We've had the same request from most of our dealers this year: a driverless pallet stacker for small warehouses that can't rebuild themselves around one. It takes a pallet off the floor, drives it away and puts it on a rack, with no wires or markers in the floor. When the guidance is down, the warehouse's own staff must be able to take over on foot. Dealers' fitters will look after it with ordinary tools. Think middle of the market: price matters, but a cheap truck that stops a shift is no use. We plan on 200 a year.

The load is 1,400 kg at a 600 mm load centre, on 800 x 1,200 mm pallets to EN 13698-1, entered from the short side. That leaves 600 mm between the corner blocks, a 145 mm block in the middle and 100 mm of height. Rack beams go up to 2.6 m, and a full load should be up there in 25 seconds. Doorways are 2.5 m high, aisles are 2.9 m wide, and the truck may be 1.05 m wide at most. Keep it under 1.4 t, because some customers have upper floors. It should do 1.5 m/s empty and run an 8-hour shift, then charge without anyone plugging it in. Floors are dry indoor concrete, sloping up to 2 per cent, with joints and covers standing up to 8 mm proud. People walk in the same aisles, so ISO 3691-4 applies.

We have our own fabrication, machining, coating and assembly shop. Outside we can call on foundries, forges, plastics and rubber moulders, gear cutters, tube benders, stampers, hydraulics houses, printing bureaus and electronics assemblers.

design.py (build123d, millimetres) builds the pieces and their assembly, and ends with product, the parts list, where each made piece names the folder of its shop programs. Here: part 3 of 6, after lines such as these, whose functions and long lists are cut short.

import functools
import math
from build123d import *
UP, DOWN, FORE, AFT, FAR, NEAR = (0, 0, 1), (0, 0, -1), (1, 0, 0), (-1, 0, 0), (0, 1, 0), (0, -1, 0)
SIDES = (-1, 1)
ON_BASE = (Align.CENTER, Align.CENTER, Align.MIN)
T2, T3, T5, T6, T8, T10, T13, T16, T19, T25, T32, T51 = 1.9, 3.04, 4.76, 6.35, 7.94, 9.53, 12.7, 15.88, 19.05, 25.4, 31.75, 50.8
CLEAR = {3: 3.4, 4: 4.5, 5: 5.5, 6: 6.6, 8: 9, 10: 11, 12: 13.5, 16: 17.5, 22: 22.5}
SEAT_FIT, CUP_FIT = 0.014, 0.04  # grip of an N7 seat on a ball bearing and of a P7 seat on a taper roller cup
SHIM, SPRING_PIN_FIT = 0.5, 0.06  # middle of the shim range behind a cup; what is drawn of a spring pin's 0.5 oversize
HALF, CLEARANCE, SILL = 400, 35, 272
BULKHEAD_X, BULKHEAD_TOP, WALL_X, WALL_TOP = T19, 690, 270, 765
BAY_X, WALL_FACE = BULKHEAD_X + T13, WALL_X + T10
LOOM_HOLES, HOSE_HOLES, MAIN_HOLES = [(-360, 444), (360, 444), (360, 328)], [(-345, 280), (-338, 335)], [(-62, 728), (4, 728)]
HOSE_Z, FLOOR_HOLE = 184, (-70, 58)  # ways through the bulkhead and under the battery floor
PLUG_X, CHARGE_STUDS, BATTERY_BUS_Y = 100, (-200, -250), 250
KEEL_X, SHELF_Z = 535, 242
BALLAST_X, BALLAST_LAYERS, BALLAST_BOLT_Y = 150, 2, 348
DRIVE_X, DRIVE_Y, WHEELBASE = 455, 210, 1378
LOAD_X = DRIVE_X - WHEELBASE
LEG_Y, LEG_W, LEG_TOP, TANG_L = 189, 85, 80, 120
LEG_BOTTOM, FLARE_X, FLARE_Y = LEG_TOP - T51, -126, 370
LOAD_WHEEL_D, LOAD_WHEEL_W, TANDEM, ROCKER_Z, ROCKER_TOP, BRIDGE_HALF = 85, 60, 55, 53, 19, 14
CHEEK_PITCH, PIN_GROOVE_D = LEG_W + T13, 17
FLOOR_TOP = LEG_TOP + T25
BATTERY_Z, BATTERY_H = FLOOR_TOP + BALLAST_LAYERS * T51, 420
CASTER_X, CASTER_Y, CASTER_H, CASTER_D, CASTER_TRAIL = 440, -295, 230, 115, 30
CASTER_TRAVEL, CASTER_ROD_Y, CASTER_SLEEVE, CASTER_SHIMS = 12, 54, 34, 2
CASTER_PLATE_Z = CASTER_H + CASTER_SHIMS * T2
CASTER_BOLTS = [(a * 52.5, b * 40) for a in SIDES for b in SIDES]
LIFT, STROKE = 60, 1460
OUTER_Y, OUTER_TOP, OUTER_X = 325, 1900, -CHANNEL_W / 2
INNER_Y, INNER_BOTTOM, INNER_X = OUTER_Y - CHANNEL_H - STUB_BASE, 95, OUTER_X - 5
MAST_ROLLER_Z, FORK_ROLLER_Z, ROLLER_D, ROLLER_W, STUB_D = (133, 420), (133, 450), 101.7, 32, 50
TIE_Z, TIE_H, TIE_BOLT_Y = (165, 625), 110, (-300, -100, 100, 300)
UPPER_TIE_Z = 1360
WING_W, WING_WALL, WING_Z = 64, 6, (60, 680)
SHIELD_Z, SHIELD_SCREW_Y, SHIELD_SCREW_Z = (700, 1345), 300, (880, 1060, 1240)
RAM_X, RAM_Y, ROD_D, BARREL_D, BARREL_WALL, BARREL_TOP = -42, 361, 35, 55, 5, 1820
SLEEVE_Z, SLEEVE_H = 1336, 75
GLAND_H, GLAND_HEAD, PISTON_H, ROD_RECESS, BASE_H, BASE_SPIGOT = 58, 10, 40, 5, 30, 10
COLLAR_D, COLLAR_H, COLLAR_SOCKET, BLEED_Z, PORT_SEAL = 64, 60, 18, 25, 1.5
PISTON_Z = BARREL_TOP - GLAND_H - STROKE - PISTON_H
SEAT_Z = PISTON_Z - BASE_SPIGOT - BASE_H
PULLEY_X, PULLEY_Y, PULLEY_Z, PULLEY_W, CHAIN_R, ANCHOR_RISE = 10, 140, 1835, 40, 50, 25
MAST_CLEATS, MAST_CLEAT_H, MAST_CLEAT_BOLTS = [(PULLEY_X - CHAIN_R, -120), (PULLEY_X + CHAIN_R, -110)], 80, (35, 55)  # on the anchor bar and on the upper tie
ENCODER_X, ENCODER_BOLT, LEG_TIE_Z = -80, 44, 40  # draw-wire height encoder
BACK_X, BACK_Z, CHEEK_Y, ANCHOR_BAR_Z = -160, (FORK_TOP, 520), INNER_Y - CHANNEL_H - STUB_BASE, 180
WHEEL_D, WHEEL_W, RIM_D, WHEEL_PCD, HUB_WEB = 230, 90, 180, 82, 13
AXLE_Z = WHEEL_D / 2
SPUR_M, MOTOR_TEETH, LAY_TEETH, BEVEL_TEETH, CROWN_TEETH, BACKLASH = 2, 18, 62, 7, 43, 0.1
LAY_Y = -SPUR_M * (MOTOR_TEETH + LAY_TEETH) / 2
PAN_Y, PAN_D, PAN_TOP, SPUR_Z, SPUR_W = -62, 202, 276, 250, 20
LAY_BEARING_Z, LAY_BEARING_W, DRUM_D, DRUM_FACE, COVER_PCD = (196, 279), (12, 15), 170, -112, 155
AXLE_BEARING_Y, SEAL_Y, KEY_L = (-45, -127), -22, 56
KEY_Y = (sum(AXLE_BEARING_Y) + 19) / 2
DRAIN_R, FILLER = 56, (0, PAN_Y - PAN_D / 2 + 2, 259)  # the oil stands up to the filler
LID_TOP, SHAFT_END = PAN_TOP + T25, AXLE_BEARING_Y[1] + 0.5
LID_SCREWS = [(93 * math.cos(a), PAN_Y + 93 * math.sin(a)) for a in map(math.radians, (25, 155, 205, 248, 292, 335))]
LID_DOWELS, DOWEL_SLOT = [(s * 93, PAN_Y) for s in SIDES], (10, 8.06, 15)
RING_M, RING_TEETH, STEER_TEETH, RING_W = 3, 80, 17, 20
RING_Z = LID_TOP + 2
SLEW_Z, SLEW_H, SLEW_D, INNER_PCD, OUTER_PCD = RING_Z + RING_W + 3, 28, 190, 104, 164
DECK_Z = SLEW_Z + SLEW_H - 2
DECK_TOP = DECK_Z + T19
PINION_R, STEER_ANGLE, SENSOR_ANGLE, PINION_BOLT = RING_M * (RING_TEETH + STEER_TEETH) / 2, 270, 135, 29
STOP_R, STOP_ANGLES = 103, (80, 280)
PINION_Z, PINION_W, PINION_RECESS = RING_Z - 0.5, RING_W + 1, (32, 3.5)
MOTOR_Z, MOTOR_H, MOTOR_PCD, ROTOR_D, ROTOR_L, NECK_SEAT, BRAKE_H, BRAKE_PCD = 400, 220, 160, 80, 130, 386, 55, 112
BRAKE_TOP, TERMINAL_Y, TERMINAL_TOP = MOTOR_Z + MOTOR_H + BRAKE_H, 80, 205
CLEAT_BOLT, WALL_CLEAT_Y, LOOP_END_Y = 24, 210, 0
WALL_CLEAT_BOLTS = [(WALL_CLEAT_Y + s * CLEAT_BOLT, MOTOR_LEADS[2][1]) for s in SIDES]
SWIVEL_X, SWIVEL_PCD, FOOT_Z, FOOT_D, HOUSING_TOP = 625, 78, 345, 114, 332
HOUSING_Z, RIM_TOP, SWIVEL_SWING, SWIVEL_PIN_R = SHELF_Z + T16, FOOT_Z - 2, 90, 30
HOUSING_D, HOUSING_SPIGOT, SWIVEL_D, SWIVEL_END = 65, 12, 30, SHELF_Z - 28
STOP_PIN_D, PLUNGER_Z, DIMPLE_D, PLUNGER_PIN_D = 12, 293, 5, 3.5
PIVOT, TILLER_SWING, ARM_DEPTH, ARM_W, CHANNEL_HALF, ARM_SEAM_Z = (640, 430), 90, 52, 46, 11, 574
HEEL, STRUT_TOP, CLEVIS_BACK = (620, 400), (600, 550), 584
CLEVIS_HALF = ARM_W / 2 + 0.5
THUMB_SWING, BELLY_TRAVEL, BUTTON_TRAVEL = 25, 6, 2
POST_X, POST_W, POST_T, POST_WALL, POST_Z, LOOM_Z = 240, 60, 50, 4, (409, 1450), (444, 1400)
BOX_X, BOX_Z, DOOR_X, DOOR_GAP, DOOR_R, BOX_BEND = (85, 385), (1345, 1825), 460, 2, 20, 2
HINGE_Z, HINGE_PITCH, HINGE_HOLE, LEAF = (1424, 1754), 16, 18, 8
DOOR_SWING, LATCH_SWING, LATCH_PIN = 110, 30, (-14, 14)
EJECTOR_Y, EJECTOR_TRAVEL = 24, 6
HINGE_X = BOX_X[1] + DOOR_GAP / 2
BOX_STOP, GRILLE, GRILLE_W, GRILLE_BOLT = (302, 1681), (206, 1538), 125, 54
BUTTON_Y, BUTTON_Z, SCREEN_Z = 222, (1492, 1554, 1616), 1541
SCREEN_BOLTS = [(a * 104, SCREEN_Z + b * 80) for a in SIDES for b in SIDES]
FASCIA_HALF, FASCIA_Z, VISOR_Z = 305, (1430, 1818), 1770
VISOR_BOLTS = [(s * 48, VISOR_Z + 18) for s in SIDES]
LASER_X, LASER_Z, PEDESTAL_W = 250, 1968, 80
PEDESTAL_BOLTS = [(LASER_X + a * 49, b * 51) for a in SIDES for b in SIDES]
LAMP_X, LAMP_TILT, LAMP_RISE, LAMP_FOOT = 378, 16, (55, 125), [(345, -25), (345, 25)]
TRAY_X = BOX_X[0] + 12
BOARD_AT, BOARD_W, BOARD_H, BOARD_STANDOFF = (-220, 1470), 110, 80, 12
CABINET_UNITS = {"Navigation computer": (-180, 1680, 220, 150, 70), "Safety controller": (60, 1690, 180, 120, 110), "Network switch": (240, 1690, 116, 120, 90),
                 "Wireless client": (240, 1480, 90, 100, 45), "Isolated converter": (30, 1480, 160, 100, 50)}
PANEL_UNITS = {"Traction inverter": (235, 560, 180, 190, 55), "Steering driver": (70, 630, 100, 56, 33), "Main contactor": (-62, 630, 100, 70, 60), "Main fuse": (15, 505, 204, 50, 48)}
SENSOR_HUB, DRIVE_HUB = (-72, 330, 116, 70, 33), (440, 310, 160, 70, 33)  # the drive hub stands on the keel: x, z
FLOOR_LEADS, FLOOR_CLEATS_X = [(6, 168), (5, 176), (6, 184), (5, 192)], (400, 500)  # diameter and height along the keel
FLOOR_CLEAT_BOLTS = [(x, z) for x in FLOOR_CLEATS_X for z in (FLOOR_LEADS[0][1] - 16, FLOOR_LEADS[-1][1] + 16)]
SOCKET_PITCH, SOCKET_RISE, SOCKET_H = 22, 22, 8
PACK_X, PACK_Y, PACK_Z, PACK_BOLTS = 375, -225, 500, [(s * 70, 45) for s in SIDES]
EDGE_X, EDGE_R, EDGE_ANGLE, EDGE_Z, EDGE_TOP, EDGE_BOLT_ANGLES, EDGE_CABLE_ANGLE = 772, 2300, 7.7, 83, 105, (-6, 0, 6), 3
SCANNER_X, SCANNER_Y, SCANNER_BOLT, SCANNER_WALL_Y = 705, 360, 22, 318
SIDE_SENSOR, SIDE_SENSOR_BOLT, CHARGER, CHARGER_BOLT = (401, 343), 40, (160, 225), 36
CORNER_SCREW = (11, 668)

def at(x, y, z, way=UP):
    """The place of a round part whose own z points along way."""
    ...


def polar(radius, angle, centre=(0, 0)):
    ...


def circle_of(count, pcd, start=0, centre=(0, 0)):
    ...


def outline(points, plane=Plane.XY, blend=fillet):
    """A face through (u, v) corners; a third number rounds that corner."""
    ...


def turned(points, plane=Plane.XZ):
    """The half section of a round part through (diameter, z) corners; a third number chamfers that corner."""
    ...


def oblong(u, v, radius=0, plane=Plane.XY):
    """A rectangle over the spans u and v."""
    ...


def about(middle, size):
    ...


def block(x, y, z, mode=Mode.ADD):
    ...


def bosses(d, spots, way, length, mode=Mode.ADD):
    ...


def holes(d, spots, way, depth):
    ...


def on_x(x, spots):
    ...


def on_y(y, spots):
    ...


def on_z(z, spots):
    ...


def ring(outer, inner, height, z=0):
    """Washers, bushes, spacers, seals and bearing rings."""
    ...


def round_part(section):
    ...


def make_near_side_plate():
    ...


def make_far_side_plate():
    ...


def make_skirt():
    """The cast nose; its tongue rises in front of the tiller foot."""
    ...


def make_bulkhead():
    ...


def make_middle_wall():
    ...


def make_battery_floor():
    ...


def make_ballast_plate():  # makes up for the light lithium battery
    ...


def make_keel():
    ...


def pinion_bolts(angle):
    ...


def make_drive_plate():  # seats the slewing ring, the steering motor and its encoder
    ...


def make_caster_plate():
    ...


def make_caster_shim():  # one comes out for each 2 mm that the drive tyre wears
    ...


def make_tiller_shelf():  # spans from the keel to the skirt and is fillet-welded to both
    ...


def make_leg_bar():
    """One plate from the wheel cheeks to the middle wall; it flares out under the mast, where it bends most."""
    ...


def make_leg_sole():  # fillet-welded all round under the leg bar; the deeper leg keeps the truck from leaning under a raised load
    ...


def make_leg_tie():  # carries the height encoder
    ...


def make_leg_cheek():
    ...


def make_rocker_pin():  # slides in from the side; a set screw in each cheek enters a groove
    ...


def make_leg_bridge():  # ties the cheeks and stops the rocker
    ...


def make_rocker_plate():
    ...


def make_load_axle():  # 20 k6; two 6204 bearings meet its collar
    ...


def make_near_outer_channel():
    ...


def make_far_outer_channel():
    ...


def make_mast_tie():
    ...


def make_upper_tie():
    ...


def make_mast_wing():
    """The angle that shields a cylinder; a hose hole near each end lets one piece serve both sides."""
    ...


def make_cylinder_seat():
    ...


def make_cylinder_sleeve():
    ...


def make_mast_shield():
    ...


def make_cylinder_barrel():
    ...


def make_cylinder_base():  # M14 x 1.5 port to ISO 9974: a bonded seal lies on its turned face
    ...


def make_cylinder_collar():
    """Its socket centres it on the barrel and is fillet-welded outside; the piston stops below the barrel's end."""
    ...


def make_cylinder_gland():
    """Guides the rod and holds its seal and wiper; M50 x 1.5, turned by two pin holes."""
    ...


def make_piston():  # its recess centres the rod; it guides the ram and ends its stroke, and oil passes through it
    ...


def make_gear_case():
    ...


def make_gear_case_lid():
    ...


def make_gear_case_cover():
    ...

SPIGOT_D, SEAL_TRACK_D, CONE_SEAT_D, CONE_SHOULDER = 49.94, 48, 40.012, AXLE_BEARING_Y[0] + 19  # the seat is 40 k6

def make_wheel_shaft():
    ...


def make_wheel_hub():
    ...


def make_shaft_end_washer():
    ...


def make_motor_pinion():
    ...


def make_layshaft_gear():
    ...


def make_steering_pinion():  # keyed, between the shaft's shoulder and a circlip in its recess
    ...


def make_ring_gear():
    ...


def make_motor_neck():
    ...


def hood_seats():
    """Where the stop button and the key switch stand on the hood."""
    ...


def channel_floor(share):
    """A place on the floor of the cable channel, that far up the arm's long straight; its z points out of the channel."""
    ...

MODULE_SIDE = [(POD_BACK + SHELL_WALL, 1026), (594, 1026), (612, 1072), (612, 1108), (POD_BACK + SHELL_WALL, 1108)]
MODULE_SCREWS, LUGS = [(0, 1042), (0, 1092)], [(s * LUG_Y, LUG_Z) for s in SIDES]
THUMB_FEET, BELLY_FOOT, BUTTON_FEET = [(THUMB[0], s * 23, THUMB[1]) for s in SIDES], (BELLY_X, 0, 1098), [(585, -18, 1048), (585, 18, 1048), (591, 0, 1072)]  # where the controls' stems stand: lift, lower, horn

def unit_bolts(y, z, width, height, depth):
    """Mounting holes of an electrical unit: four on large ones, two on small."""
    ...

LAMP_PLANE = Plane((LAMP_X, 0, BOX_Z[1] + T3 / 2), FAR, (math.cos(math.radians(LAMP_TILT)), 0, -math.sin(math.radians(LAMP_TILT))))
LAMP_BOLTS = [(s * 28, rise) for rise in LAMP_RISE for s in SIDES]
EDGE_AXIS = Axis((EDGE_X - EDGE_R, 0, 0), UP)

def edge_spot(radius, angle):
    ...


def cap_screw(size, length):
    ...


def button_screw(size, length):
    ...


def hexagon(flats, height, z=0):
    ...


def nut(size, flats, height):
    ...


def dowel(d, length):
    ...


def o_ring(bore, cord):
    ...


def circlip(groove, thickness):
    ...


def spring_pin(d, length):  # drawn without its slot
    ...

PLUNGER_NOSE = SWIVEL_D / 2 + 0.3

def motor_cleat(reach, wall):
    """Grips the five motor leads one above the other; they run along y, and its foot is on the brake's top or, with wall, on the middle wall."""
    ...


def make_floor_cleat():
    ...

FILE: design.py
def make_load_wheel():
    half, seat = LOAD_WHEEL_W / 2, LOAD_WHEEL_W / 2 - 14
    bore = 47 - SEAT_FIT
    return round_part([(bore, -half), (LOAD_WHEEL_D, -half, 3), (LOAD_WHEEL_D, half, 3), (bore, half), (bore, seat), (40, seat), (40, -seat), (bore, -seat)])


def make_caster_top():
    with BuildPart() as top:
        extrude(oblong(about(0, 132), about(0, 110), 8), -7)
        bosses(60, [(0, 0, -7)], DOWN, 11)
        bosses(30, [(0, 0, -18)], DOWN, 8)
        bosses(44, [(0, 0, -26)], DOWN, 5)
        holes(CLEAR[10], on_z(0, CASTER_BOLTS), DOWN, 7)
    return top.part


CASTER_RODS = [(-CASTER_TRAIL, s * CASTER_ROD_Y) for s in SIDES]
CASTER_AXLE, CASTER_HEAD = CASTER_D / 2 - CASTER_H, -25.95
SLEEVE_FOOT, SLEEVE_TOP = about(CASTER_AXLE, CASTER_SLEEVE)


def make_caster_fork():
    """The swivel head with two guide rods; their shoulders and nuts end the spring travel."""
    with BuildPart() as fork:
        with BuildSketch(Plane.XY.offset(CASTER_HEAD)):
            Circle(34)
            for rod in CASTER_RODS:
                SlotCenterPoint((rod[0] / 2, rod[1] / 2), rod, 34)
        extrude(amount=7.9)
        holes(30.08, [(0, 0, 0)], DOWN, 30)
        with Locations(*CASTER_RODS):
            add(round_part([(0, CASTER_HEAD), (19, CASTER_HEAD), (19, SLEEVE_TOP + CASTER_TRAVEL), (16, SLEEVE_TOP + CASTER_TRAVEL), (16, SLEEVE_FOOT), (26, SLEEVE_FOOT), (26, SLEEVE_FOOT - 8, 1), (0, SLEEVE_FOOT - 8)]))
    return fork.part


def make_caster_slide():
    with BuildPart() as slide:
        bosses(32, on_z(SLEEVE_FOOT, CASTER_RODS), UP, CASTER_SLEEVE)
        bosses(24, [(-CASTER_TRAIL, -CASTER_ROD_Y, CASTER_AXLE)], FAR, 2 * CASTER_ROD_Y)
        holes(25, [(-CASTER_TRAIL, -27.6, CASTER_AXLE)], FAR, 55.2)
        bosses(15, [(-CASTER_TRAIL, -28, CASTER_AXLE)], FAR, 56)
        holes(16.08, on_z(SLEEVE_FOOT, CASTER_RODS), UP, CASTER_SLEEVE)
    return slide.part


def make_caster_wheel():
    return round_part([(15.08, -27.5), (CASTER_D, -27.5, 5), (CASTER_D, 27.5, 5), (15.08, 27.5)])


def make_drive_tyre():  # the steel band's bore is 0.4 under the rim and is drawn stretched
    return round_part([(RIM_D, -WHEEL_W / 2), (WHEEL_D, -WHEEL_W / 2, 5), (WHEEL_D, WHEEL_W / 2, 5), (RIM_D, WHEEL_W / 2)])


BEVEL_R, BEVEL_TIP_D = 1.5 * CROWN_TEETH, 28.7


def make_bevel_pinion():
    """The layshaft with its spiral bevel pinion; the lower bearing passes over the teeth."""  # the pinion is drawn to its tips and the crown wheel to its roots
    cone = lambda r: r * BEVEL_TIP_D / BEVEL_R
    (low, high), collar = LAY_BEARING_Z, LAY_BEARING_Z[0] + LAY_BEARING_W[0]
    with BuildPart() as shaft:
        revolve(turned([(0, AXLE_Z + 44), (cone(44), AXLE_Z + 44), (BEVEL_TIP_D, AXLE_Z + BEVEL_R), (26, AXLE_Z + BEVEL_R + 3), (26, low - 2), (30, low), (30, collar), (35, collar), (35, SPUR_Z), (25, SPUR_Z),
                        (25, high + 14, 1), (0, high + 14)]), Axis.Z)
        block((0, 15.5), about(0, 8), (SPUR_Z + 2, high - 3))
    return shaft.part


def make_crown_wheel():
    """Its hub fills the shaft from bearing to bearing and takes two keys."""
    face = lambda r: LAY_Y - r * BEVEL_TIP_D / BEVEL_R / 2 - 0.3
    back, front, web = AXLE_BEARING_Y[1] + 19, AXLE_BEARING_Y[0], DRUM_FACE + 9.5
    with BuildPart() as crown:
        revolve(turned([(40.03, back, 0.5), (52, back), (52, web), (2 * BEVEL_R + 2, web), (2 * BEVEL_R, face(BEVEL_R)), (88, face(44)), (84, -92), (62, -92), (62, front - 6), (52, front - 1), (52, front), (40.03, front, 0.5)]), Axis.Z)
        block(about(0, 46.6), about(0, 12), (back, front), Mode.SUBTRACT)
    return crown.part


def make_crown_key():
    with BuildPart() as key:
        with BuildSketch(Plane((15, 0, KEY_Y), UP, FORE)):
            SlotOverall(KEY_L, 12)
        extrude(amount=8)
    return key.part


def make_oil_plug():
    with BuildPart() as plug:
        add(hexagon(14, 6))
        bosses(10, [(0, 0, 0)], DOWN, 10)
    return plug.part


def make_slewing_inner():
    with BuildPart() as part:
        revolve(turned([(80, 0), (128, 0), (128, 9), (136, 9), (136, SLEW_H - 9), (128, SLEW_H - 9), (128, SLEW_H), (80, SLEW_H)]), Axis.Z)
        holes(CLEAR[8], on_z(0, circle_of(8, INNER_PCD, 22.5)), UP, SLEW_H)
    return part.part


def make_slewing_outer():
    with BuildPart() as part:
        revolve(turned([(130, 0), (SLEW_D, 0), (SLEW_D, SLEW_H, 0.5), (130, SLEW_H), (130, SLEW_H - 8.97), (136.06, SLEW_H - 8.97), (136.06, 8.97), (130, 8.97)]), Axis.Z)
        holes(10, on_z(0, circle_of(8, OUTER_PCD, 22.5)), UP, SLEW_H)
    return part.part


def make_traction_motor():
    with BuildPart() as motor:
        revolve(turned([(20.06, PAN_TOP + 14 - MOTOR_Z), (56, PAN_TOP + 14 - MOTOR_Z, 2), (56, -4), (79.96, -4), (79.96, 0), (178, 0), (178, 12, 1), (140, 12), (140, MOTOR_H, 3), (20.06, MOTOR_H)]), Axis.Z)
        with PolarLocations(70, 24, 7.5):
            with Locations((0, 0, 95)):
                Box(10, 7, 130, mode=Mode.SUBTRACT)
        block(about(0, 60), (55, TERMINAL_Y + 12), (165, TERMINAL_TOP))
        holes(ROTOR_D + 0.7, [(0, 0, 30)], UP, ROTOR_L + 20)
        holes(CLEAR[8], on_z(0, circle_of(4, MOTOR_PCD, 45)), UP, 12)
        holes(6, on_z(MOTOR_H, circle_of(3, BRAKE_PCD)), DOWN, 16)
    return motor.part


def make_traction_rotor():
    end, shoulder, core, top = SPUR_Z - 1, SPUR_Z + SPUR_W + 1, MOTOR_Z + 40, MOTOR_Z + MOTOR_H + 24
    with BuildPart() as rotor:
        revolve(turned([(0, end), (16.02, end, 0.5), (16.02, shoulder), (20, shoulder), (20, core), (ROTOR_D, core, 2), (ROTOR_D, core + ROTOR_L, 2), (20, core + ROTOR_L), (20, top, 1), (0, top)]), Axis.Z)
        block((0, 10), about(0, 5), (end + 2, shoulder - 2))
        block((0, 12.5), about(0, 6), (top - 20, top - 4))
    return rotor.part


def make_brake():
    """Counter plate, pressure plate and coil body round the friction disc."""
    with BuildPart() as brake:
        revolve(turned([(36, 0), (127, 0), (127, 6), (124, 6), (124, 14), (127, 14), (127, 21), (125, 21), (125, 22), (127, 22), (127, BRAKE_H, 2), (36, BRAKE_H), (36, 14.2), (98, 14.2), (98, 5.8), (36, 5.8)]), Axis.Z)
        holes(CLEAR[6], on_z(0, circle_of(3, BRAKE_PCD)), UP, BRAKE_H)
        holes(5, [(s * CLEAT_BOLT, 0, BRAKE_H) for s in SIDES], DOWN, 10)
    return brake.part


def make_brake_disc():  # the disc slides on the splines of its keyed hub; they are drawn as one
    with BuildPart() as disc:
        revolve(turned([(20, 2), (34, 2), (34, 6), (96, 6), (96, 14), (34, 14), (34, 22), (20, 22)]), Axis.Z)
        block((0, 12.8), about(0, 6), (2, 22), Mode.SUBTRACT)
    return disc.part


NOSE_Z = PINION_Z + PINION_W - DECK_TOP


def flanged_unit(section):
    """Steering motor and encoder share one square flange, and a long bearing nose that ends just above the pinion."""
    with BuildPart() as unit:
        revolve(turned([(25.06, NOSE_Z + 0.5), (56, NOSE_Z + 0.5, 1), (56, -12), (59.96, -10), (59.96, 10), *section, (0, section[-1][1]), (0, 30), (25.06, 30)]), Axis.Z)
        extrude(oblong(about(0, 72), about(0, 72), 5) - Face(Wire.make_circle(20)), 10)
        holes(CLEAR[6], [(a * PINION_BOLT, b * PINION_BOLT, 0) for a in SIDES for b in SIDES], UP, 10)
    return unit.part


def make_steering_motor():
    return flanged_unit([(68, 10), (68, 105), (70, 105), (70, 215, 2), (52, 215), (52, 245, 2)])


def make_steering_encoder():
    return flanged_unit([(58, 10), (58, 54, 2)])


def make_pinion_shaft():
    end = PINION_Z - DECK_TOP
    clip = end + PINION_RECESS[1]
    with BuildPart() as shaft:
        revolve(turned([(0, end), (19.99, end, 0.5), (19.99, clip - 1.3), (19, clip - 1.3), (19, clip), (19.99, clip), (19.99, NOSE_Z), (25, NOSE_Z), (25, 29.95), (0, 29.95)]), Axis.Z)
        block((0, 12.5), about(0, 6), (clip + 0.5, NOSE_Z - 0.5))
    return shaft.part


def make_chain_anchor():
    with BuildPart() as anchor:
        block(about(0, 24), about(0, 26), (0, 42))
        block(about(0, 24), about(0, 17), (16, 42), Mode.SUBTRACT)
        bosses(6, [(0, -14, 30)], FAR, 28)
        bosses(16, [(0, 0, 0)], DOWN, 80)
    return anchor.part


def make_burst_valve():
    drop = SEAT_Z - T19 - PORT_SEAL - HOSE_Z
    with BuildPart() as valve:
        add(hexagon(22, drop + 11))
        bosses(14, [(0, 0, 0)], DOWN, 12)
        bosses(14, [(0, 0, drop)], FORE, 24)
        holes(6, [(0, 0, -12)], UP, drop + 15)
        holes(6, [(0, 0, drop)], FORE, 24)
    return valve.part


def make_height_encoder():
    with BuildPart() as encoder:
        block(about(0, 60), about(0, 2 * ENCODER_BOLT + 16), (0, 5))
        extrude(oblong(about(0, 84), (0, 90), 14, Plane.XZ), 26, both=True)
        bosses(50, [(0, -26, 45)], NEAR, 8)
        bosses(12, [(0, 0, 90)], UP, 14)
        holes(CLEAR[6], [(0, s * ENCODER_BOLT, 0) for s in SIDES], UP, 5)
    return encoder.part


def make_wire_end():
    with BuildPart() as end:
        add(hexagon(10, 6))
        revolve(turned([(0, -12), (6, -12, 0.6), (6, 0), (4, 0), (4, 14), (0, 14)]), Axis.Z)
    return end.part


def eared_sensor(width, height, depth, bolt, lens):
    """A sensor on a flat base with a screw ear at each end of its x, looking along z."""
    with BuildPart() as sensor:
        extrude(oblong(about(0, 2 * bolt + 14), about(0, height), 5), 5)
        extrude(oblong(about(0, width), about(0, height - 4), 7), depth)
        chamfer(sensor.faces().sort_by(Axis.Z)[-1].edges(), 3)
        holes(CLEAR[5], [(s * bolt, 0, 0) for s in SIDES], UP, 5)
        holes(lens, [(0, 0, depth)], DOWN, 1.5)
    return sensor.part


def make_side_sensor():
    return eared_sensor(64, 88, 38, SIDE_SENSOR_BOLT, 24)


def make_pallet_camera():
    return eared_sensor(108, 56, 36, 62, 30)


def make_pallet_switch():
    return eared_sensor(40, 28, 32, 28, 14)


def make_tip_sensor():
    with BuildPart() as sensor:
        block(about(0, 30), about(0, 62), (-5, 0))
        block(about(0, 44), about(0, 32), (-16, 0))
        holes(10, [(-22, 0, -9)], FORE, 1)
        holes(CLEAR[5], [(0, s * 24, 0) for s in SIDES], DOWN, 5)
    return sensor.part


def make_charging_block():
    with BuildPart() as charger:
        extrude(oblong(about(0, 92), about(0, 84), 5), 28)
        chamfer(charger.faces().sort_by(Axis.Z)[-1].edges(), 2)
        for s in SIDES:
            block(about(0, 76), about(s * 21, 24), (24, 28), Mode.SUBTRACT)
        with Locations(*[(s * CHARGER_BOLT, 0, 28) for s in SIDES]):
            CounterBoreHole(CLEAR[6] / 2, 5.5, 15.5)
    return charger.part


def make_charging_contact():
    with BuildPart() as contact:
        block(about(0, 76), about(0, 24), (24, 30))
    return contact.part


def make_battery():
    with BuildPart() as battery:
        extrude(oblong(about(0, 200), about(0, 640), 8), BATTERY_H)
        block(about(0, 120), about(0, 2 * BALLAST_BOLT_Y + 50), (0, 6))
        block(about(0, 170), about(0, 600), (BATTERY_H, BATTERY_H + 6))
        bosses(22, [(0, y, BATTERY_H + 6) for y in (*CHARGE_STUDS, BATTERY_BUS_Y)], UP, 14)
        bosses(18, [(PLUG_X - BALLAST_X, y, BATTERY_H + 6) for y, _ in MAIN_HOLES], UP, 22)
        for s in SIDES:
            block(about(0, 70), about(s * 305, 8), (BATTERY_H, BATTERY_H + 40))
        holes(26, [(0, s * 305 - 4, BATTERY_H + 22) for s in SIDES], FAR, 8)
        holes(CLEAR[12], [(0, s * BALLAST_BOLT_Y, 0) for s in SIDES], UP, 6)
    return battery.part


def make_battery_plug():
    """Pushed down on the battery's two contacts; its bow handle pulls it off."""
    near, far = (y for y, _ in MAIN_HOLES)
    with BuildPart() as plug:
        extrude(oblong(about(0, 60), (near - 22, far + 22), 8), 40)
        extrude(oblong((near - 20, far + 20), (30, 76), 10, Plane.YZ) - oblong((near - 11, far + 11), (20, 67), 6, Plane.YZ), 7, both=True)
        holes(17.94, [(0, y, 0) for y in (near, far)], UP, 23)
    return plug.part


def make_power_pack():
    """Motor above the valve manifold, pump and filter in the tank below; G 1/4 ports."""
    foot = WALL_FACE - PACK_X
    with BuildPart() as pack:
        block((foot, 62), about(0, 124), (-28, 28))
        revolve(turned([(0, 28), (104, 28), (104, 45), (116, 45), (116, 225, 8), (0, 225)]), Axis.Z)
        bosses(110, [(0, 0, -28)], DOWN, 20)
        extrude(oblong(about(0, 160), about(0, 170), 22, Plane.XY.offset(-48)), -200)
        bosses(30, [(55, 60, -48)], UP, 16)
        bosses(36, [(62, -25, 0)], FORE, 52)
        bosses(20, [(62, 30, 0)], FORE, 40)
        bosses(50, [(0, 82, 120)], UP, 70)
        block(about(0, 30), (50, 70), (130, 180))
        bosses(19, [(x, -62, 0) for x in (-35, 20)], NEAR, 14)
        extrude(oblong(about(0, 168), (-28, 60), 8, Plane.YZ.offset(foot)), 10)
        holes(CLEAR[10], on_x(foot, PACK_BOLTS), FORE, 10)
    return pack.part


def socket_row(width):
    count = (width - 26) // SOCKET_PITCH
    return [SOCKET_PITCH * (k - (count - 1) / 2) for k in range(count)]


def electrical_unit(y, z, width, height, depth, screw):
    """A boxed unit on a mounting flange, with cooling ribs and a row of keyed sockets above and below."""
    with BuildPart() as unit:
        block(about(0, width), about(0, height + 28), (0, 4))
        extrude(oblong(about(0, width), about(0, height - 2), 4), depth)
        with GridLocations(14, 0, width // 14 - 1, 1), Locations((0, 0, depth)):
            Box(6, height, 6, mode=Mode.SUBTRACT)
        with Locations(*[(u, 0, SOCKET_RISE) for u in socket_row(width)]):
            Box(16, height + 2 * SOCKET_H, 14)
        holes(CLEAR[screw], [(u - y, v - z, 0) for u, v in unit_bolts(y, z, width, height, depth)], UP, 4)
    return unit.part


CONTROLS = [(10, foot, (0, s, 0), 0) for foot, s in zip(THUMB_FEET, SIDES)] + [(12, BELLY_FOOT, UP, BELLY_TRAVEL)] + [(16, foot, FORE, BUTTON_TRAVEL) for foot in BUTTON_FEET]  # socket, foot, way, travel


def make_switch_module():
    with BuildPart() as module:
        extrude(outline(MODULE_SIDE, Plane.XZ), 34, both=True)
        for d, foot, way, travel in CONTROLS:
            floor = tuple(Vector(foot) - Vector(way) * (3 + (travel or 0.05)))
            holes(d + 3.1, [floor], way, 40)
            holes(d + 5.1, [floor], way, 2 + (travel or 0.1))
        holes(4, on_x(MODULE_SIDE[0][0], MODULE_SCREWS), FORE, 9)
    return module.part


def control_socket(d):
    """A spring-returned plunger or rotor of the switch module, captive by its flange; a control's stem snaps into it."""
    with BuildPart() as socket:
        revolve(turned([(0, -3), (d + 5, -3), (d + 5, -1), (d + 3, -1), (d + 3, 10), (d, 10), (d, 2.7), (d + 1.2, 2.7), (d + 1.2, 0), (0, 0)]), Axis.Z)
        Box(2.3, d - 4, 6, align=ON_BASE)
    return socket.part


STRUT_L = math.dist(HEEL, STRUT_TOP)


def make_gas_spring_tube():
    with BuildPart() as tube:
        revolve(turned([(0, 7), (22, 7, 2), (22, 88, 1), (10.06, 88), (10.06, 14), (0, 14)]), Axis.Z)
        bosses(16, [(0, -CLEVIS_HALF + 0.3, 0)], FAR, 2 * CLEVIS_HALF - 0.6)
        holes(8.15, [(0, -CLEVIS_HALF, 0)], FAR, 2 * CLEVIS_HALF)
    return tube.part


def make_gas_spring_rod():
    with BuildPart() as rod:
        bosses(10, [(0, 0, 68)], UP, STRUT_L - 73)
        bosses(15, [(0, -CHANNEL_HALF + 0.3, STRUT_L)], FAR, 2 * CHANNEL_HALF - 0.6)
        holes(8.06, [(0, -CHANNEL_HALF, STRUT_L)], FAR, 2 * CHANNEL_HALF)
    return rod.part


def make_tiller_sensor():
    with BuildPart() as sensor:
        revolve(turned([(33, 0), (90, 0), (90, 5), (60, 5), (60, 16, 1), (26.06, 16), (26.06, 5.95), (30.06, 5.95), (30.06, 2.95), (26.06, 2.95), (26.06, 1), (33, 1)]), Axis.Z)
        holes(CLEAR[5], on_z(0, circle_of(2, SWIVEL_PCD, 90)), UP, 5)
    return sensor.part


def make_sensor_rotor():
    """The encoder's magnet hub; a set screw in its collar fixes it to the swivel shaft."""
    with BuildPart() as rotor:
        revolve(turned([(20, 1), (26, 1), (26, 3), (30, 3), (30, 5.9), (26, 5.9), (26, 17), (32, 17), (32, 26), (20, 26)]), Axis.Z)
        holes(4, [(0, 0, 21.5)], FORE, 16)
    return rotor.part


def panel_button(head, stem=22):
    """A 22 mm panel device: its head on z = 0, M22 x 1 barrel and contact block behind."""
    return round_part([(0, -45), (20, -45), (20, -18), (stem, -18), (stem, 0), *head, (0, head[-1][1])])


def make_push_button():
    return panel_button([(30, 0), (30, 10, 1), (23, 10), (23, 13, 1)])


def make_key_switch():
    """Its barrel lies below the bezel's rim, so that the tiller passes the key at full lock."""
    with BuildPart() as switch:
        add(panel_button([(54, 0), (54, 6, 2), (46, 6), (40, 2), (24, 2), (24, 3, 0.5)]))
        block(about(0, 22), about(0, 3), (3, 25))
    return switch.part


def make_stop_button():
    return panel_button([(30, 0), (30, 12), (24, 12), (24, 16), (40, 16), (40, 28, 5)])


def make_antenna():
    return panel_button([(70, 0), (64, 24, 6)])


def make_filter_fan():
    with BuildPart() as fan:
        extrude(oblong(about(0, GRILLE_W), about(0, GRILLE_W), 4), 9)
        block(about(0, 90), about(0, 90), (-38, 0))
        with GridLocations(0, 7.6, 1, 13), Locations((0, 0, 2)):
            Box(98, 4, 7, align=ON_BASE, mode=Mode.SUBTRACT)
        block(about(0, 78), about(0, 78), (-38, -4), Mode.SUBTRACT)  # the filter mat stands between fan and louvres
        holes(4, [(a * GRILLE_BOLT, b * GRILLE_BOLT, 0) for a in SIDES for b in SIDES], UP, 7.5)
    return fan.part


def fitting_plate(side, length=58):
    """The foot of a hinge leaf, latch or keeper: drilled for the cabinet (-1), tapped for the door (1)."""
    extrude(oblong(about(side * 13.5, 25), about(0, length), 3), LEAF)
    holes(5 if side > 0 else CLEAR[5], [(side * HINGE_HOLE, s * HINGE_PITCH, 0) for s in SIDES], UP, LEAF - 0.8 * (side > 0))


def make_hinge_leaf():
    with BuildPart() as leaf:
        fitting_plate(-1)
        root = polar(LEAF, DOOR_SWING - 90, (0, LEAF))
        for s in SIDES:  # two noses stop the door's face
            extrude(outline([(0, LEAF), polar(1.5, DOOR_SWING, root), polar(14, DOOR_SWING, root), (-10, LEAF)], Plane.XZ.offset(s * 25.5)), 3.5, both=True)
        holes(14.6, [(0, -10, LEAF)], FAR, 20)
        bosses(14, [(0, y, LEAF) for y in (-29, 10)], FAR, 19)
        bosses(6, [(0, -10, LEAF)], FAR, 20)
    return leaf.part


def make_door_leaf():
    with BuildPart() as leaf:
        fitting_plate(1, 43)
        holes(14.6, [(0, y, LEAF) for y in (-29.9, 9.9)], FAR, 20)
        bosses(14, [(0, -9.9, LEAF)], FAR, 19.8)
        holes(6.06, [(0, -10, LEAF)], FAR, 20)
    return leaf.part


def make_door_latch():
    with BuildPart() as latch:
        fitting_plate(-1)
        for s in SIDES:
            block(about(LATCH_PIN[0], 12), about(s * 7.6, 3), (LEAF, LATCH_PIN[1] + 4))
        bosses(4, on_y(-7, [LATCH_PIN]), FAR, 14)
        holes(4.06, [(-1, EJECTOR_Y, LEAF / 2)], AFT, 14)
        holes(5.6, [(-5, EJECTOR_Y, LEAF / 2)], AFT, 2 + EJECTOR_TRAVEL + 0.5)
    return latch.part


def make_latch_ejector():
    """A sprung pin in the latch; it bears on the keeper and pushes the freed door ajar."""
    back = -7 - EJECTOR_TRAVEL
    return round_part([(0, back), (5.5, back), (5.5, back + 2), (4, back + 2), (4, 1, 0.5), (0, 1)])


def make_latch_hook():
    x, z = LATCH_PIN
    with BuildPart() as hook:
        extrude(outline([(x - 6.8, z - 3), (18, z - 3), (18, LEAF), (22, LEAF), (30, z + 1), (30, z + 4), (x - 6.8, z + 4)], Plane.XZ), 6, both=True)
        holes(4.06, on_y(-7, [LATCH_PIN]), FAR, 14)
    return hook.part


def make_latch_keeper():
    with BuildPart() as keeper:
        fitting_plate(1)
        extrude(outline([(9, LEAF), (17.9, LEAF), (17.9, LEAF + 2.8), (15, LEAF + 2.8)], Plane.XZ), 8, both=True)
        block((3, 7), (-29, -9), (LEAF, LEAF + 14))  # finger pull
    return keeper.part

def make_screen():
    with BuildPart() as screen:
        extrude(oblong(about(0, 228), about(0, 180), 6), 9)
        block(about(0, 190), about(0, 136), (-40, 0))
        block(about(0, 154), about(0, 120), (8, 9), Mode.SUBTRACT)
        holes(4, [(y, z - SCREEN_Z, 0) for y, z in SCREEN_BOLTS], UP, 7)
    return screen.part


def make_screen_glass():
    with BuildPart() as glass:
        block(about(0, 151), about(0, 117), (8, 9))
    return glass.part


def make_obstacle_camera():
    with BuildPart() as camera:
        extrude(outline([(0, 50), (76, 50, 6), (76, 20), (22, -45, 6), (0, -45)], Plane.XZ), 66, both=True)
        holes(5, [(0, y, z - VISOR_Z) for y, z in VISOR_BOLTS], FORE, 12)
        holes(26, [(50, s * 30, -13.5) for s in SIDES], (-0.77, 0, 0.64), 4)
    return camera.part


def make_navigation_laser():
    with BuildPart() as laser:
        extrude(oblong(about(0, 115), about(0, 120), 10), 155)
        chamfer(laser.faces().sort_by(Axis.Z)[-1].edges(), 6)
        extrude(outline([(40, 148), (68, 152), (68, 155), (40, 155)], Plane.XZ), 30, both=True)  # lip under the window
        bosses(9, [(57.5, 8, 95)], FORE, 2)  # status lamp
        block((57.5, 70), about(0, 64), (4, 34))  # plug cover
        holes(6, [(x - LASER_X, y, 0) for x, y in PEDESTAL_BOLTS], UP, 12)
    return laser.part


def make_laser_window():
    return round_part([(0, 155), (92, 155), (92, 166), (80, 168), (70, 220, 8), (0, 220)])


def make_spot_lamp():
    with BuildPart() as lamp:
        extrude(oblong(about(0, 88), about(0, 66), 16), 48)
        holes(56, [(0, 0, 48)], DOWN, 4)
        holes(5, [(u, 0, 0) for u, _ in LAMP_BOLTS[:2]], UP, 10)
    return lamp.part


def make_spot_lens():
    return round_part([(0, 44), (56, 44), (56, 49), (34, 56), (0, 58)])


def make_safety_scanner():
    with BuildPart() as scanner:
        revolve(turned([(0, 0), (72, 0, 2), (72, 58, 2), (54, 58), (64, 86), (68, 86), (68, 93, 2), (0, 93)]), Axis.Z)
        holes(5, [(s * SCANNER_BOLT, 0, 0) for s in SIDES], UP, 10)
    return scanner.part


def make_safety_edge():
    section = outline([(EDGE_X, EDGE_Z - 20), (EDGE_X + 46, EDGE_Z - 20, 16), (EDGE_X + 46, EDGE_Z + 20, 16), (EDGE_X, EDGE_Z + 20)], Plane.XZ)
    with BuildPart() as edge:
        revolve(section.rotate(EDGE_AXIS, -EDGE_ANGLE), EDGE_AXIS, 2 * EDGE_ANGLE)
        for angle in EDGE_BOLT_ANGLES:
            holes(6, [(*edge_spot(EDGE_R - 1, angle), EDGE_Z)], (*polar(1, angle), 0), 13)
    return edge.part


def make_post_cap():
    with BuildPart() as cap:
        extrude(oblong(about(0, POST_W), about(0, POST_T), 6), 4)
        extrude(oblong(about(0, POST_W - 2 * POST_WALL), about(0, POST_T - 2 * POST_WALL), 2), -12)
    return cap.part


def flanged_bush(outer, inner, length, flange, thickness):
    """Its flange stands on z = 0 and its sleeve hangs below."""
    return round_part([(inner, -length), (outer, -length, 0.3), (outer, 0), (flange, 0), (flange, thickness), (inner, thickness)])


def snap_grommet(grip):
    """Snaps into a 16 mm hole in sheet of that thickness."""
    return round_part([(13, -grip - 3.5), (15.2, -grip - 3.5), (16.8, -grip - 0.7), (16.8, -grip), (15.8, -grip), (15.8, 0), (20, 0), (20, 1.5), (13, 1.5)])


def make_access_plug():
    return round_part([(0, -POST_WALL), (25.08, -POST_WALL), (25.08, 0), (35, 0), (35, 3, 1.5), (0, 3)])


# ---------------------------------------------------------------- assembly

if __name__ == "__main__":
    across = {-1: NEAR, 1: FAR}
    drive, mast, forks = Pos(DRIVE_X, DRIVE_Y, 0), Pos(0, 0, LIFT), Pos(0, 0, 2 * LIFT)
    axle = at(DRIVE_X, DRIVE_Y, AXLE_Z, FAR)
    layshaft, rotor = drive * Pos(0, LAY_Y, 0) * Rot(0, 0, 90), drive * Rot(0, 0, 180 / MOTOR_TEETH - 90)
    pinion_seats = [drive * Pos(*polar(PINION_R, a), 0) for a in (STEER_ANGLE, SENSOR_ANGLE)]
    pinions = [seat * Rot(0, 0, angle + 180 + 180 / STEER_TEETH) for seat, angle in zip(pinion_seats, (STEER_ANGLE, SENSOR_ANGLE))]
    load_wheels = [at(LOAD_X + a * TANDEM, s * LEG_Y, LOAD_WHEEL_D / 2, FAR) for s in SIDES for a in SIDES]
    load_bearings = [wheel * Pos(0, 0, a * (LOAD_WHEEL_W / 2 - 7) - 7) for wheel in load_wheels for a in SIDES]
    rocker_plates = [(LOAD_X, s * LEG_Y + a * (LOAD_WHEEL_W / 2 + 2 + T10 / 2), ROCKER_Z) for s in SIDES for a in SIDES]
    stubs = [link * at(x, s * y, z, across[s]) for link, x, y, heights in ((mast, OUTER_X, INNER_Y, MAST_ROLLER_Z), (forks, INNER_X, CHEEK_Y, FORK_ROLLER_Z)) for s in SIDES for z in heights]
    rams = [Pos(RAM_X, s * RAM_Y, 0) for s in SIDES]
    glands = [ram * Pos(0, 0, BARREL_TOP - GLAND_HEAD) for ram in rams]
    pulleys = [mast * at(PULLEY_X, s * PULLEY_Y, PULLEY_Z, across[-s]) for s in SIDES]
    pulley_bearings = [pulley * Pos(0, 0, z) for pulley in pulleys for z in (-PULLEY_W / 2, PULLEY_W / 2 - 17)]
    anchors = [forks * Pos(PULLEY_X - CHAIN_R, s * PULLEY_Y, ANCHOR_BAR_Z + T19) for s in SIDES] + [Pos(PULLEY_X + CHAIN_R, s * PULLEY_Y, UPPER_TIE_Z + T25) for s in SIDES]
    mast_cleats = [forks * Pos(*MAST_CLEATS[0], ANCHOR_BAR_Z + T19), Pos(*MAST_CLEATS[1], UPPER_TIE_Z + T25)]
    caster, encoder = Pos(CASTER_X, CASTER_Y, CASTER_H), Pos(ENCODER_X, 0, LEG_TIE_Z + T10)
    bleeds = [gland * at(1 - COLLAR_D / 2, 0, BLEED_Z - COLLAR_H, AFT) for gland in glands]
    ports = [ram * at(0, 0, SEAT_Z - T19, DOWN) for ram in rams]
    mast_bolts = [at(BAY_X, y, z, FORE) for y in TIE_BOLT_Y for z in TIE_Z]
    wall_top, keel_face, lead_x = WALL_X + T10 / 2, -T13 / 2, WALL_FACE + T6 + SOCKET_RISE
    leg_cheeks = [Pos(0, s * LEG_Y + a * CHEEK_PITCH / 2, 0) for s in SIDES for a in SIDES]
    clips = [channel_floor(share) for share in (0.8, 0.2)]
    posts = [Pos(POST_X, 0, 0) * Rot(0, 0, turn) for turn in (180, 0)]
    swivel = Pos(SWIVEL_X, 0, 0)
    swivel_bearings = [swivel * Pos(0, 0, z) for z in (HOUSING_Z - HOUSING_SPIGOT, HOUSING_TOP - 13)]
    plungers = [swivel * at(0, s * PLUNGER_NOSE, PLUNGER_Z, across[s]) for s in SIDES]
    sensor_rotor = swivel * at(0, 0, SHELF_Z, DOWN) * Rot(0, 0, 90)
    controls = [at(*foot, way) for _, foot, way, _ in CONTROLS]
    strut = at(STRUT_TOP[0], 0, STRUT_TOP[1], ((HEEL[0] - STRUT_TOP[0]) / STRUT_L, 0, (HEEL[1] - STRUT_TOP[1]) / STRUT_L))
    charger = at(CHARGER[0], -HALF, CHARGER[1], NEAR)
    front = DOOR_X + 3
    hinges, latches = ([at(HINGE_X, s * HALF, z, across[s]) for z in HINGE_Z] for s in SIDES)
    ejectors = [latch * at(0, EJECTOR_Y, LEAF / 2, FORE) for latch in latches]
    buttons = [(s * BUTTON_Y, z) for s in SIDES for z in BUTTON_Z]
    lamps = [LAMP_PLANE.location * Pos(0, rise, T3 / 2) for rise in LAMP_RISE]
    board = at(TRAY_X + BOARD_STANDOFF, *BOARD_AT, FORE)
    hood_places = [seat.location for seat in hood_seats()]
    shield_spots = [(3.1, s * SHIELD_SCREW_Y, z) for s in SIDES for z in SHIELD_SCREW_Z]
    loom_bush, grommet = flanged_bush(25.06, 22, 20, 30, 1.5), snap_grommet(2)
    flipped = Rot(180, 0, 0)

    def put(piece, places):
        return [(Pos(*p) if isinstance(p, tuple) else p) * piece for p in places]

    def along(piece, spots, way):
        return [at(*p, way) * piece for p in spots]

    def both_sides(piece, y, spots, way=1):
        """Copies on the near side, then on the far one; way -1 points them inward."""
        return [at(x, s * y, z, across[s * way]) * piece for s in SIDES for x, z in spots]

    units = {**{name: (at(TRAY_X + T3, *sizes[:2], FORE), sizes) for name, sizes in CABINET_UNITS.items()}, **{name: (at(WALL_FACE + T6, *sizes[:2], FORE), sizes) for name, sizes in PANEL_UNITS.items()},
             "Sensor hub": (at(WALL_FACE, *SENSOR_HUB[:2], FORE), SENSOR_HUB), "Drive hub": (at(DRIVE_HUB[0], keel_face, DRIVE_HUB[1], NEAR), DRIVE_HUB)}

    def cabinet_unit(name):
        return units[name][0] * electrical_unit(*units[name][1], 4)

    def panel_unit(name):
        return units[name][0] * electrical_unit(*units[name][1], 5)

    panel_nut = nut(22, 27, 5)

    assembly = Compound(children=[
        Pos(0, T8 / 2 - HALF, 0) * make_near_side_plate(),  # Near side plate-1
        Pos(0, HALF - T8 / 2, 0) * make_far_side_plate(),  # Far side plate-1
        *both_sides(button_screw(6, 8), HALF, [CORNER_SCREW]),  # Side plate screw
        make_skirt(),  # Skirt-1
        Pos(BULKHEAD_X, 0, 0) * make_bulkhead(),  # Bulkhead-1
        Pos(WALL_X, 0, 0) * make_middle_wall(),  # Middle wall-1
        Pos(0, 0, LEG_TOP) * make_battery_floor(),  # Battery floor-1
        make_keel(),  # Keel-1
        drive * Pos(0, 0, DECK_Z) * make_drive_plate(),  # Drive plate-1
        Pos(0, 0, CASTER_PLATE_Z) * make_caster_plate(),  # Caster plate-1
        swivel * Pos(0, 0, SHELF_Z) * make_tiller_shelf(),  # Tiller shelf-1
        *put(make_leg_bar(), [Pos(0, s * LEG_Y, LEG_TOP - T51 / 2) * Rot(90 - 90 * s, 0, 0) for s in SIDES]),  # Leg bar
        *put(make_leg_sole(), [(0, s * LEG_Y, LEG_BOTTOM - T6) for s in SIDES]),  # Leg sole
        Pos(ENCODER_X, 0, LEG_TIE_Z) * make_leg_tie(),  # Leg tie-1
        *put(make_leg_cheek(), leg_cheeks),  # Leg cheek
        *put(make_leg_bridge(), [(LOAD_X, s * LEG_Y, LEG_TOP - T6) for s in SIDES]),  # Leg bridge
        *put(make_ballast_plate(), [(BALLAST_X, 0, FLOOR_TOP + k * T51) for k in range(BALLAST_LAYERS)]),  # Ballast plate
        Pos(BALLAST_X, 0, BATTERY_Z) * make_battery(),  # Battery-1
        *put(cap_screw(12, 130), [(BALLAST_X, s * BALLAST_BOLT_Y, BATTERY_Z + 6) for s in SIDES]),  # Battery bolt
        Pos(PLUG_X, 0, BATTERY_Z + BATTERY_H + 6) * make_battery_plug(),  # Battery plug-1
        *along(flanged_bush(40.06, 36, T10, 46, 1.5), on_x(WALL_X, LOOM_HOLES + HOSE_HOLES + MAIN_HOLES), AFT),  # Wall bush
        *along(loom_bush, on_x(BAY_X, [(s * RAM_Y, HOSE_Z) for s in SIDES] + [FLOOR_HOLE]) + on_x(WALL_FACE, [FLOOR_HOLE]), FORE),  # Frame bush

        *put(make_rocker_plate(), rocker_plates),  # Rocker plate
        *along(ring(22, 20.04, 10, -5), rocker_plates, FAR),  # Rocker bush
        *along(make_rocker_pin(), [(LOAD_X, s * LEG_Y, ROCKER_Z) for s in SIDES], FAR),  # Rocker pin
        *put(ring(6, 0, 16, -16), [p * Pos(LOAD_X, 0, ROCKER_Z + PIN_GROOVE_D / 2 + 16) for p in leg_cheeks]),  # Rocker set screw, thread lock
        *put(make_load_axle(), load_wheels),  # Load axle
        *put(make_load_wheel(), load_wheels),  # Load wheel
        *put(ring(28.6, 20, 14), load_bearings),  # Load bearing inner
        *put(ring(47, 28.66, 14), load_bearings),  # Load bearing outer
        *put(ring(28, 20.1, 2, -1), [wheel * Pos(0, 0, a * (LOAD_WHEEL_W / 2 + 1)) for wheel in load_wheels for a in SIDES]),  # Wheel shim
        *put(make_caster_shim(), [caster * Pos(0, 0, k * T2) for k in range(CASTER_SHIMS)]),  # Caster shim
        caster * make_caster_top(),  # Caster top-1
        caster * make_caster_fork(),  # Caster fork-1
        caster * make_caster_slide(),  # Caster slide-1
        *put(ring(32, 20, CASTER_HEAD - SLEEVE_TOP), [caster * Pos(*p, SLEEVE_TOP) for p in CASTER_RODS]),  # Caster spring
        caster * at(-CASTER_TRAIL, 0, CASTER_AXLE, FAR) * make_caster_wheel(),  # Caster wheel-1
        *put(cap_screw(10, 25), [caster * at(*p, -7, DOWN) for p in CASTER_BOLTS]),  # Caster screw, thread lock

        drive * make_gear_case(),  # Gear case-1
        drive * Pos(0, 0, PAN_TOP) * make_gear_case_lid(),  # Gear case lid-1
        *put(dowel(8, 24), [drive * Pos(*p, PAN_TOP - 10) for p in LID_DOWELS]),  # Lid dowel
        *put(cap_screw(8, 30), [drive * Pos(*p, LID_TOP - 9) for p in LID_SCREWS]),  # Lid screw
        axle * make_gear_case_cover(),  # Gear case cover-1
        axle * Pos(0, 0, DRUM_FACE + 4.5) * o_ring(135, 3),  # Cover O-ring-1
        *put(cap_screw(6, 20), [axle * Pos(*p, DRUM_FACE - 10) * flipped for p in circle_of(6, COVER_PCD)]),  # Cover screw
        *put(make_oil_plug(), [axle * Pos(0, DRAIN_R, DRUM_FACE - 10) * flipped, drive * at(*FILLER, NEAR)]),  # Oil plug
        axle * make_wheel_shaft(),  # Wheel shaft-1
        axle * Pos(0, 0, SEAL_Y) * ring(62, SEAL_TRACK_D, 8),  # Shaft seal-1
        *put(ring(53, 40, 19), [axle * Pos(0, 0, y) for y in AXLE_BEARING_Y]),  # Wheel bearing cone
        *put(ring(68, 53.06, 19), [axle * Pos(0, 0, y) for y in AXLE_BEARING_Y]),  # Wheel bearing cup
        *put(ring(67.9, 55, SHIM), [axle * Pos(0, 0, y) for y in (CONE_SHOULDER, AXLE_BEARING_Y[1] - SHIM)]),  # Wheel bearing shim
        *put(make_crown_key(), [axle * Rot(0, 0, turn) for turn in (0, 180)]),  # Crown key
        axle * make_crown_wheel(),  # Crown wheel-1
        axle * Pos(0, 0, AXLE_BEARING_Y[1] - 6) * make_shaft_end_washer(),  # Shaft end washer-1
        axle * Pos(0, 0, AXLE_BEARING_Y[1] - 6) * flipped * cap_screw(12, 30),  # Shaft end screw, thread lock-1
        axle * make_wheel_hub(),  # Wheel hub-1
        axle * make_drive_tyre(),  # Drive tyre-1
        *put(cap_screw(12, 25), [axle * Pos(*p, 12 + HUB_WEB) for p in circle_of(5, WHEEL_PCD)]),  # Wheel bolt, thread lock
        layshaft * make_bevel_pinion(),  # Bevel pinion-1
        layshaft * Pos(0, 0, SPUR_Z) * make_layshaft_gear(),  # Layshaft gear-1
        layshaft * Pos(0, 0, LAY_BEARING_Z[0]) * ring(36.5, 30, LAY_BEARING_W[0]),  # Pinion bearing cone-1
        layshaft * Pos(0, 0, LAY_BEARING_Z[0]) * ring(47, 36.56, LAY_BEARING_W[0]),  # Pinion bearing cup-1
        layshaft * Pos(0, 0, LAY_BEARING_Z[1]) * ring(35, 25, LAY_BEARING_W[1]),  # Layshaft bearing cone-1
        layshaft * Pos(0, 0, LAY_BEARING_Z[1]) * ring(47, 35.06, LAY_BEARING_W[1]),  # Layshaft bearing cup-1
        *put(ring(46.9, 37, SHIM), [layshaft * Pos(0, 0, z) for z in (LAY_BEARING_Z[0] - SHIM, LAY_BEARING_Z[1] + LAY_BEARING_W[1])]),  # Layshaft shim
        drive * Pos(0, 0, RING_Z) * make_ring_gear(),  # Ring gear-1
        drive * Pos(-STOP_R, 0, RING_Z - 1.5) * spring_pin(10, 40),  # Steering stop peg-1
        *put(spring_pin(10, 40), [drive * Pos(*polar(STOP_R, a), DECK_TOP - 40) for a in STOP_ANGLES]),  # Steering stop pin
        drive * Pos(0, 0, SLEW_Z) * make_slewing_inner(),  # Slewing ring inner-1
        drive * Pos(0, 0, SLEW_Z) * make_slewing_outer(),  # Slewing ring outer-1
        *put(cap_screw(10, 35), [drive * Pos(*p, DECK_TOP) for p in circle_of(8, OUTER_PCD, 22.5)]),  # Slewing ring screw
        drive * Pos(0, 0, MOTOR_Z) * make_motor_neck(),  # Motor neck-1
        *put(cap_screw(8, 100), [drive * Pos(*p, NECK_SEAT) for p in circle_of(8, INNER_PCD, 22.5)]),  # Neck screw
        drive * Pos(0, 0, MOTOR_Z) * make_traction_motor(),  # Traction motor-1
        rotor * make_traction_rotor(),  # Traction rotor-1
        rotor * Pos(0, 0, SPUR_Z - 1) * make_motor_pinion(),  # Motor pinion-1
        *put(cap_screw(8, 25), [drive * Pos(*p, MOTOR_Z + 12) for p in circle_of(4, MOTOR_PCD, 45)]),  # Motor screw
        drive * Pos(0, 0, MOTOR_Z + MOTOR_H) * make_brake(),  # Brake-1
        rotor * Pos(0, 0, MOTOR_Z + MOTOR_H) * make_brake_disc(),  # Brake disc-1
        *put(cap_screw(6, 65), [drive * Pos(*p, MOTOR_Z + MOTOR_H + BRAKE_H) for p in circle_of(3, BRAKE_PCD)]),  # Brake screw
        drive * motor_cleat(10, wall=False),  # Motor cleat-1
        Pos(lead_x, WALL_CLEAT_Y, 0) * motor_cleat(lead_x - WALL_FACE, wall=True),  # Wall cleat-1
        *along(make_floor_cleat(), [(x, keel_face, 0) for x in FLOOR_CLEATS_X], NEAR),  # Floor cleat
        *put(button_screw(5, 12), [drive * Pos(s * CLEAT_BOLT, 0, BRAKE_TOP + 5) for s in SIDES] + [at(WALL_FACE + 5, *p, FORE) for p in WALL_CLEAT_BOLTS] + [at(x, keel_face - 5, z, NEAR) for x, z in FLOOR_CLEAT_BOLTS]),  # Cleat screw
        pinion_seats[0] * Pos(0, 0, DECK_TOP) * make_steering_motor(),  # Steering motor-1
        pinions[0] * Pos(0, 0, DECK_TOP) * make_pinion_shaft(),  # Steering motor shaft-1
        pinion_seats[1] * Pos(0, 0, DECK_TOP) * make_steering_encoder(),  # Steering encoder-1
        pinions[1] * Pos(0, 0, DECK_TOP) * make_pinion_shaft(),  # Steering encoder shaft-1
        *put(make_steering_pinion(), [p * Pos(0, 0, PINION_Z) for p in pinions]),  # Steering pinion
        *put(circlip(19, 1.2), [p * Pos(0, 0, PINION_Z + PINION_RECESS[1] - 1.25) for p in pinions]),  # Pinion circlip
        *put(cap_screw(6, 20), [drive * Pos(*p, DECK_TOP + 10) for a in (STEER_ANGLE, SENSOR_ANGLE) for p in pinion_bolts(a)]),  # Steering unit screw

        Pos(OUTER_X, -OUTER_Y, 0) * make_near_outer_channel(),  # Near outer channel-1
        Pos(OUTER_X, OUTER_Y, 0) * make_far_outer_channel(),  # Far outer channel-1
        *put(make_mast_tie(), [(0, 0, z) for z in TIE_Z]),  # Mast tie
        Pos(0, 0, UPPER_TIE_Z) * make_upper_tie(),  # Upper tie-1
        *put(make_mast_wing(), [Pos(0, s * HALF, sum(WING_Z) / 2) * Rot(90 - 90 * s, 0, 0) for s in SIDES]),  # Mast wing
        *put(make_cylinder_seat(), [rams[0] * Pos(0, 0, SEAT_Z) * flipped, rams[1] * Pos(0, 0, SEAT_Z - T19)]),  # Cylinder seat
        *put(make_cylinder_sleeve(), [ram * Pos(0, 0, SLEEVE_Z) for ram in rams]),  # Cylinder sleeve
        *put(ring(8, 0, 8, -8), [ram * at(-BARREL_D / 2 - 8, 0, SLEEVE_Z + SLEEVE_H / 2, AFT) for ram in rams]),  # Sleeve set screw
        *put(ring(19.5, 13, 2), mast_bolts),  # Mast lock washer
        *put(cap_screw(12, 30), [p * Pos(0, 0, 2) for p in mast_bolts]),  # Mast bolt
        make_mast_shield(),  # Mast shield-1
        *along(flanged_bush(8, 6.2, 3.1, 18, 1), shield_spots, FORE),  # Shield sleeve
        *along(button_screw(6, 12), [(4.1, y, z) for _, y, z in shield_spots], FORE),  # Shield screw
        encoder * make_height_encoder(),  # Height encoder-1
        *put(button_screw(6, 12), [encoder * Pos(0, s * ENCODER_BOLT, 5) for s in SIDES]),  # Height encoder screw
        *put(make_cylinder_base(), [ram * Pos(0, 0, SEAT_Z) for ram in rams]),  # Cylinder base
        *put(make_cylinder_barrel(), [ram * Pos(0, 0, SEAT_Z + BASE_H) for ram in rams]),  # Cylinder barrel
        *put(make_cylinder_collar(), [gland * Pos(0, 0, -COLLAR_H) for gland in glands]),  # Cylinder collar
        *put(ring(10, 6.7, 1), bleeds),  # Bleed seal
        *put(cap_screw(6, 8), [p * Pos(0, 0, 1) for p in bleeds]),  # Bleed screw
        *put(make_cylinder_gland(), glands),  # Cylinder gland
        *put(o_ring(41, 2), [gland * Pos(0, 0, -27) for gland in glands]),  # Gland O-ring
        *put(ring(41, ROD_D - 0.8, 6, -12), glands),  # Rod seal
        *put(ring(41, ROD_D, 7, GLAND_HEAD - 5), glands),  # Rod wiper
        *put(ring(22, 14.7, PORT_SEAL), ports),  # Port seal
        *put(make_burst_valve(), [p * Pos(0, 0, PORT_SEAL) for p in ports]),  # Burst valve
        *put(make_piston(), [mast * ram * Pos(0, 0, PISTON_Z) for ram in rams]),  # Piston
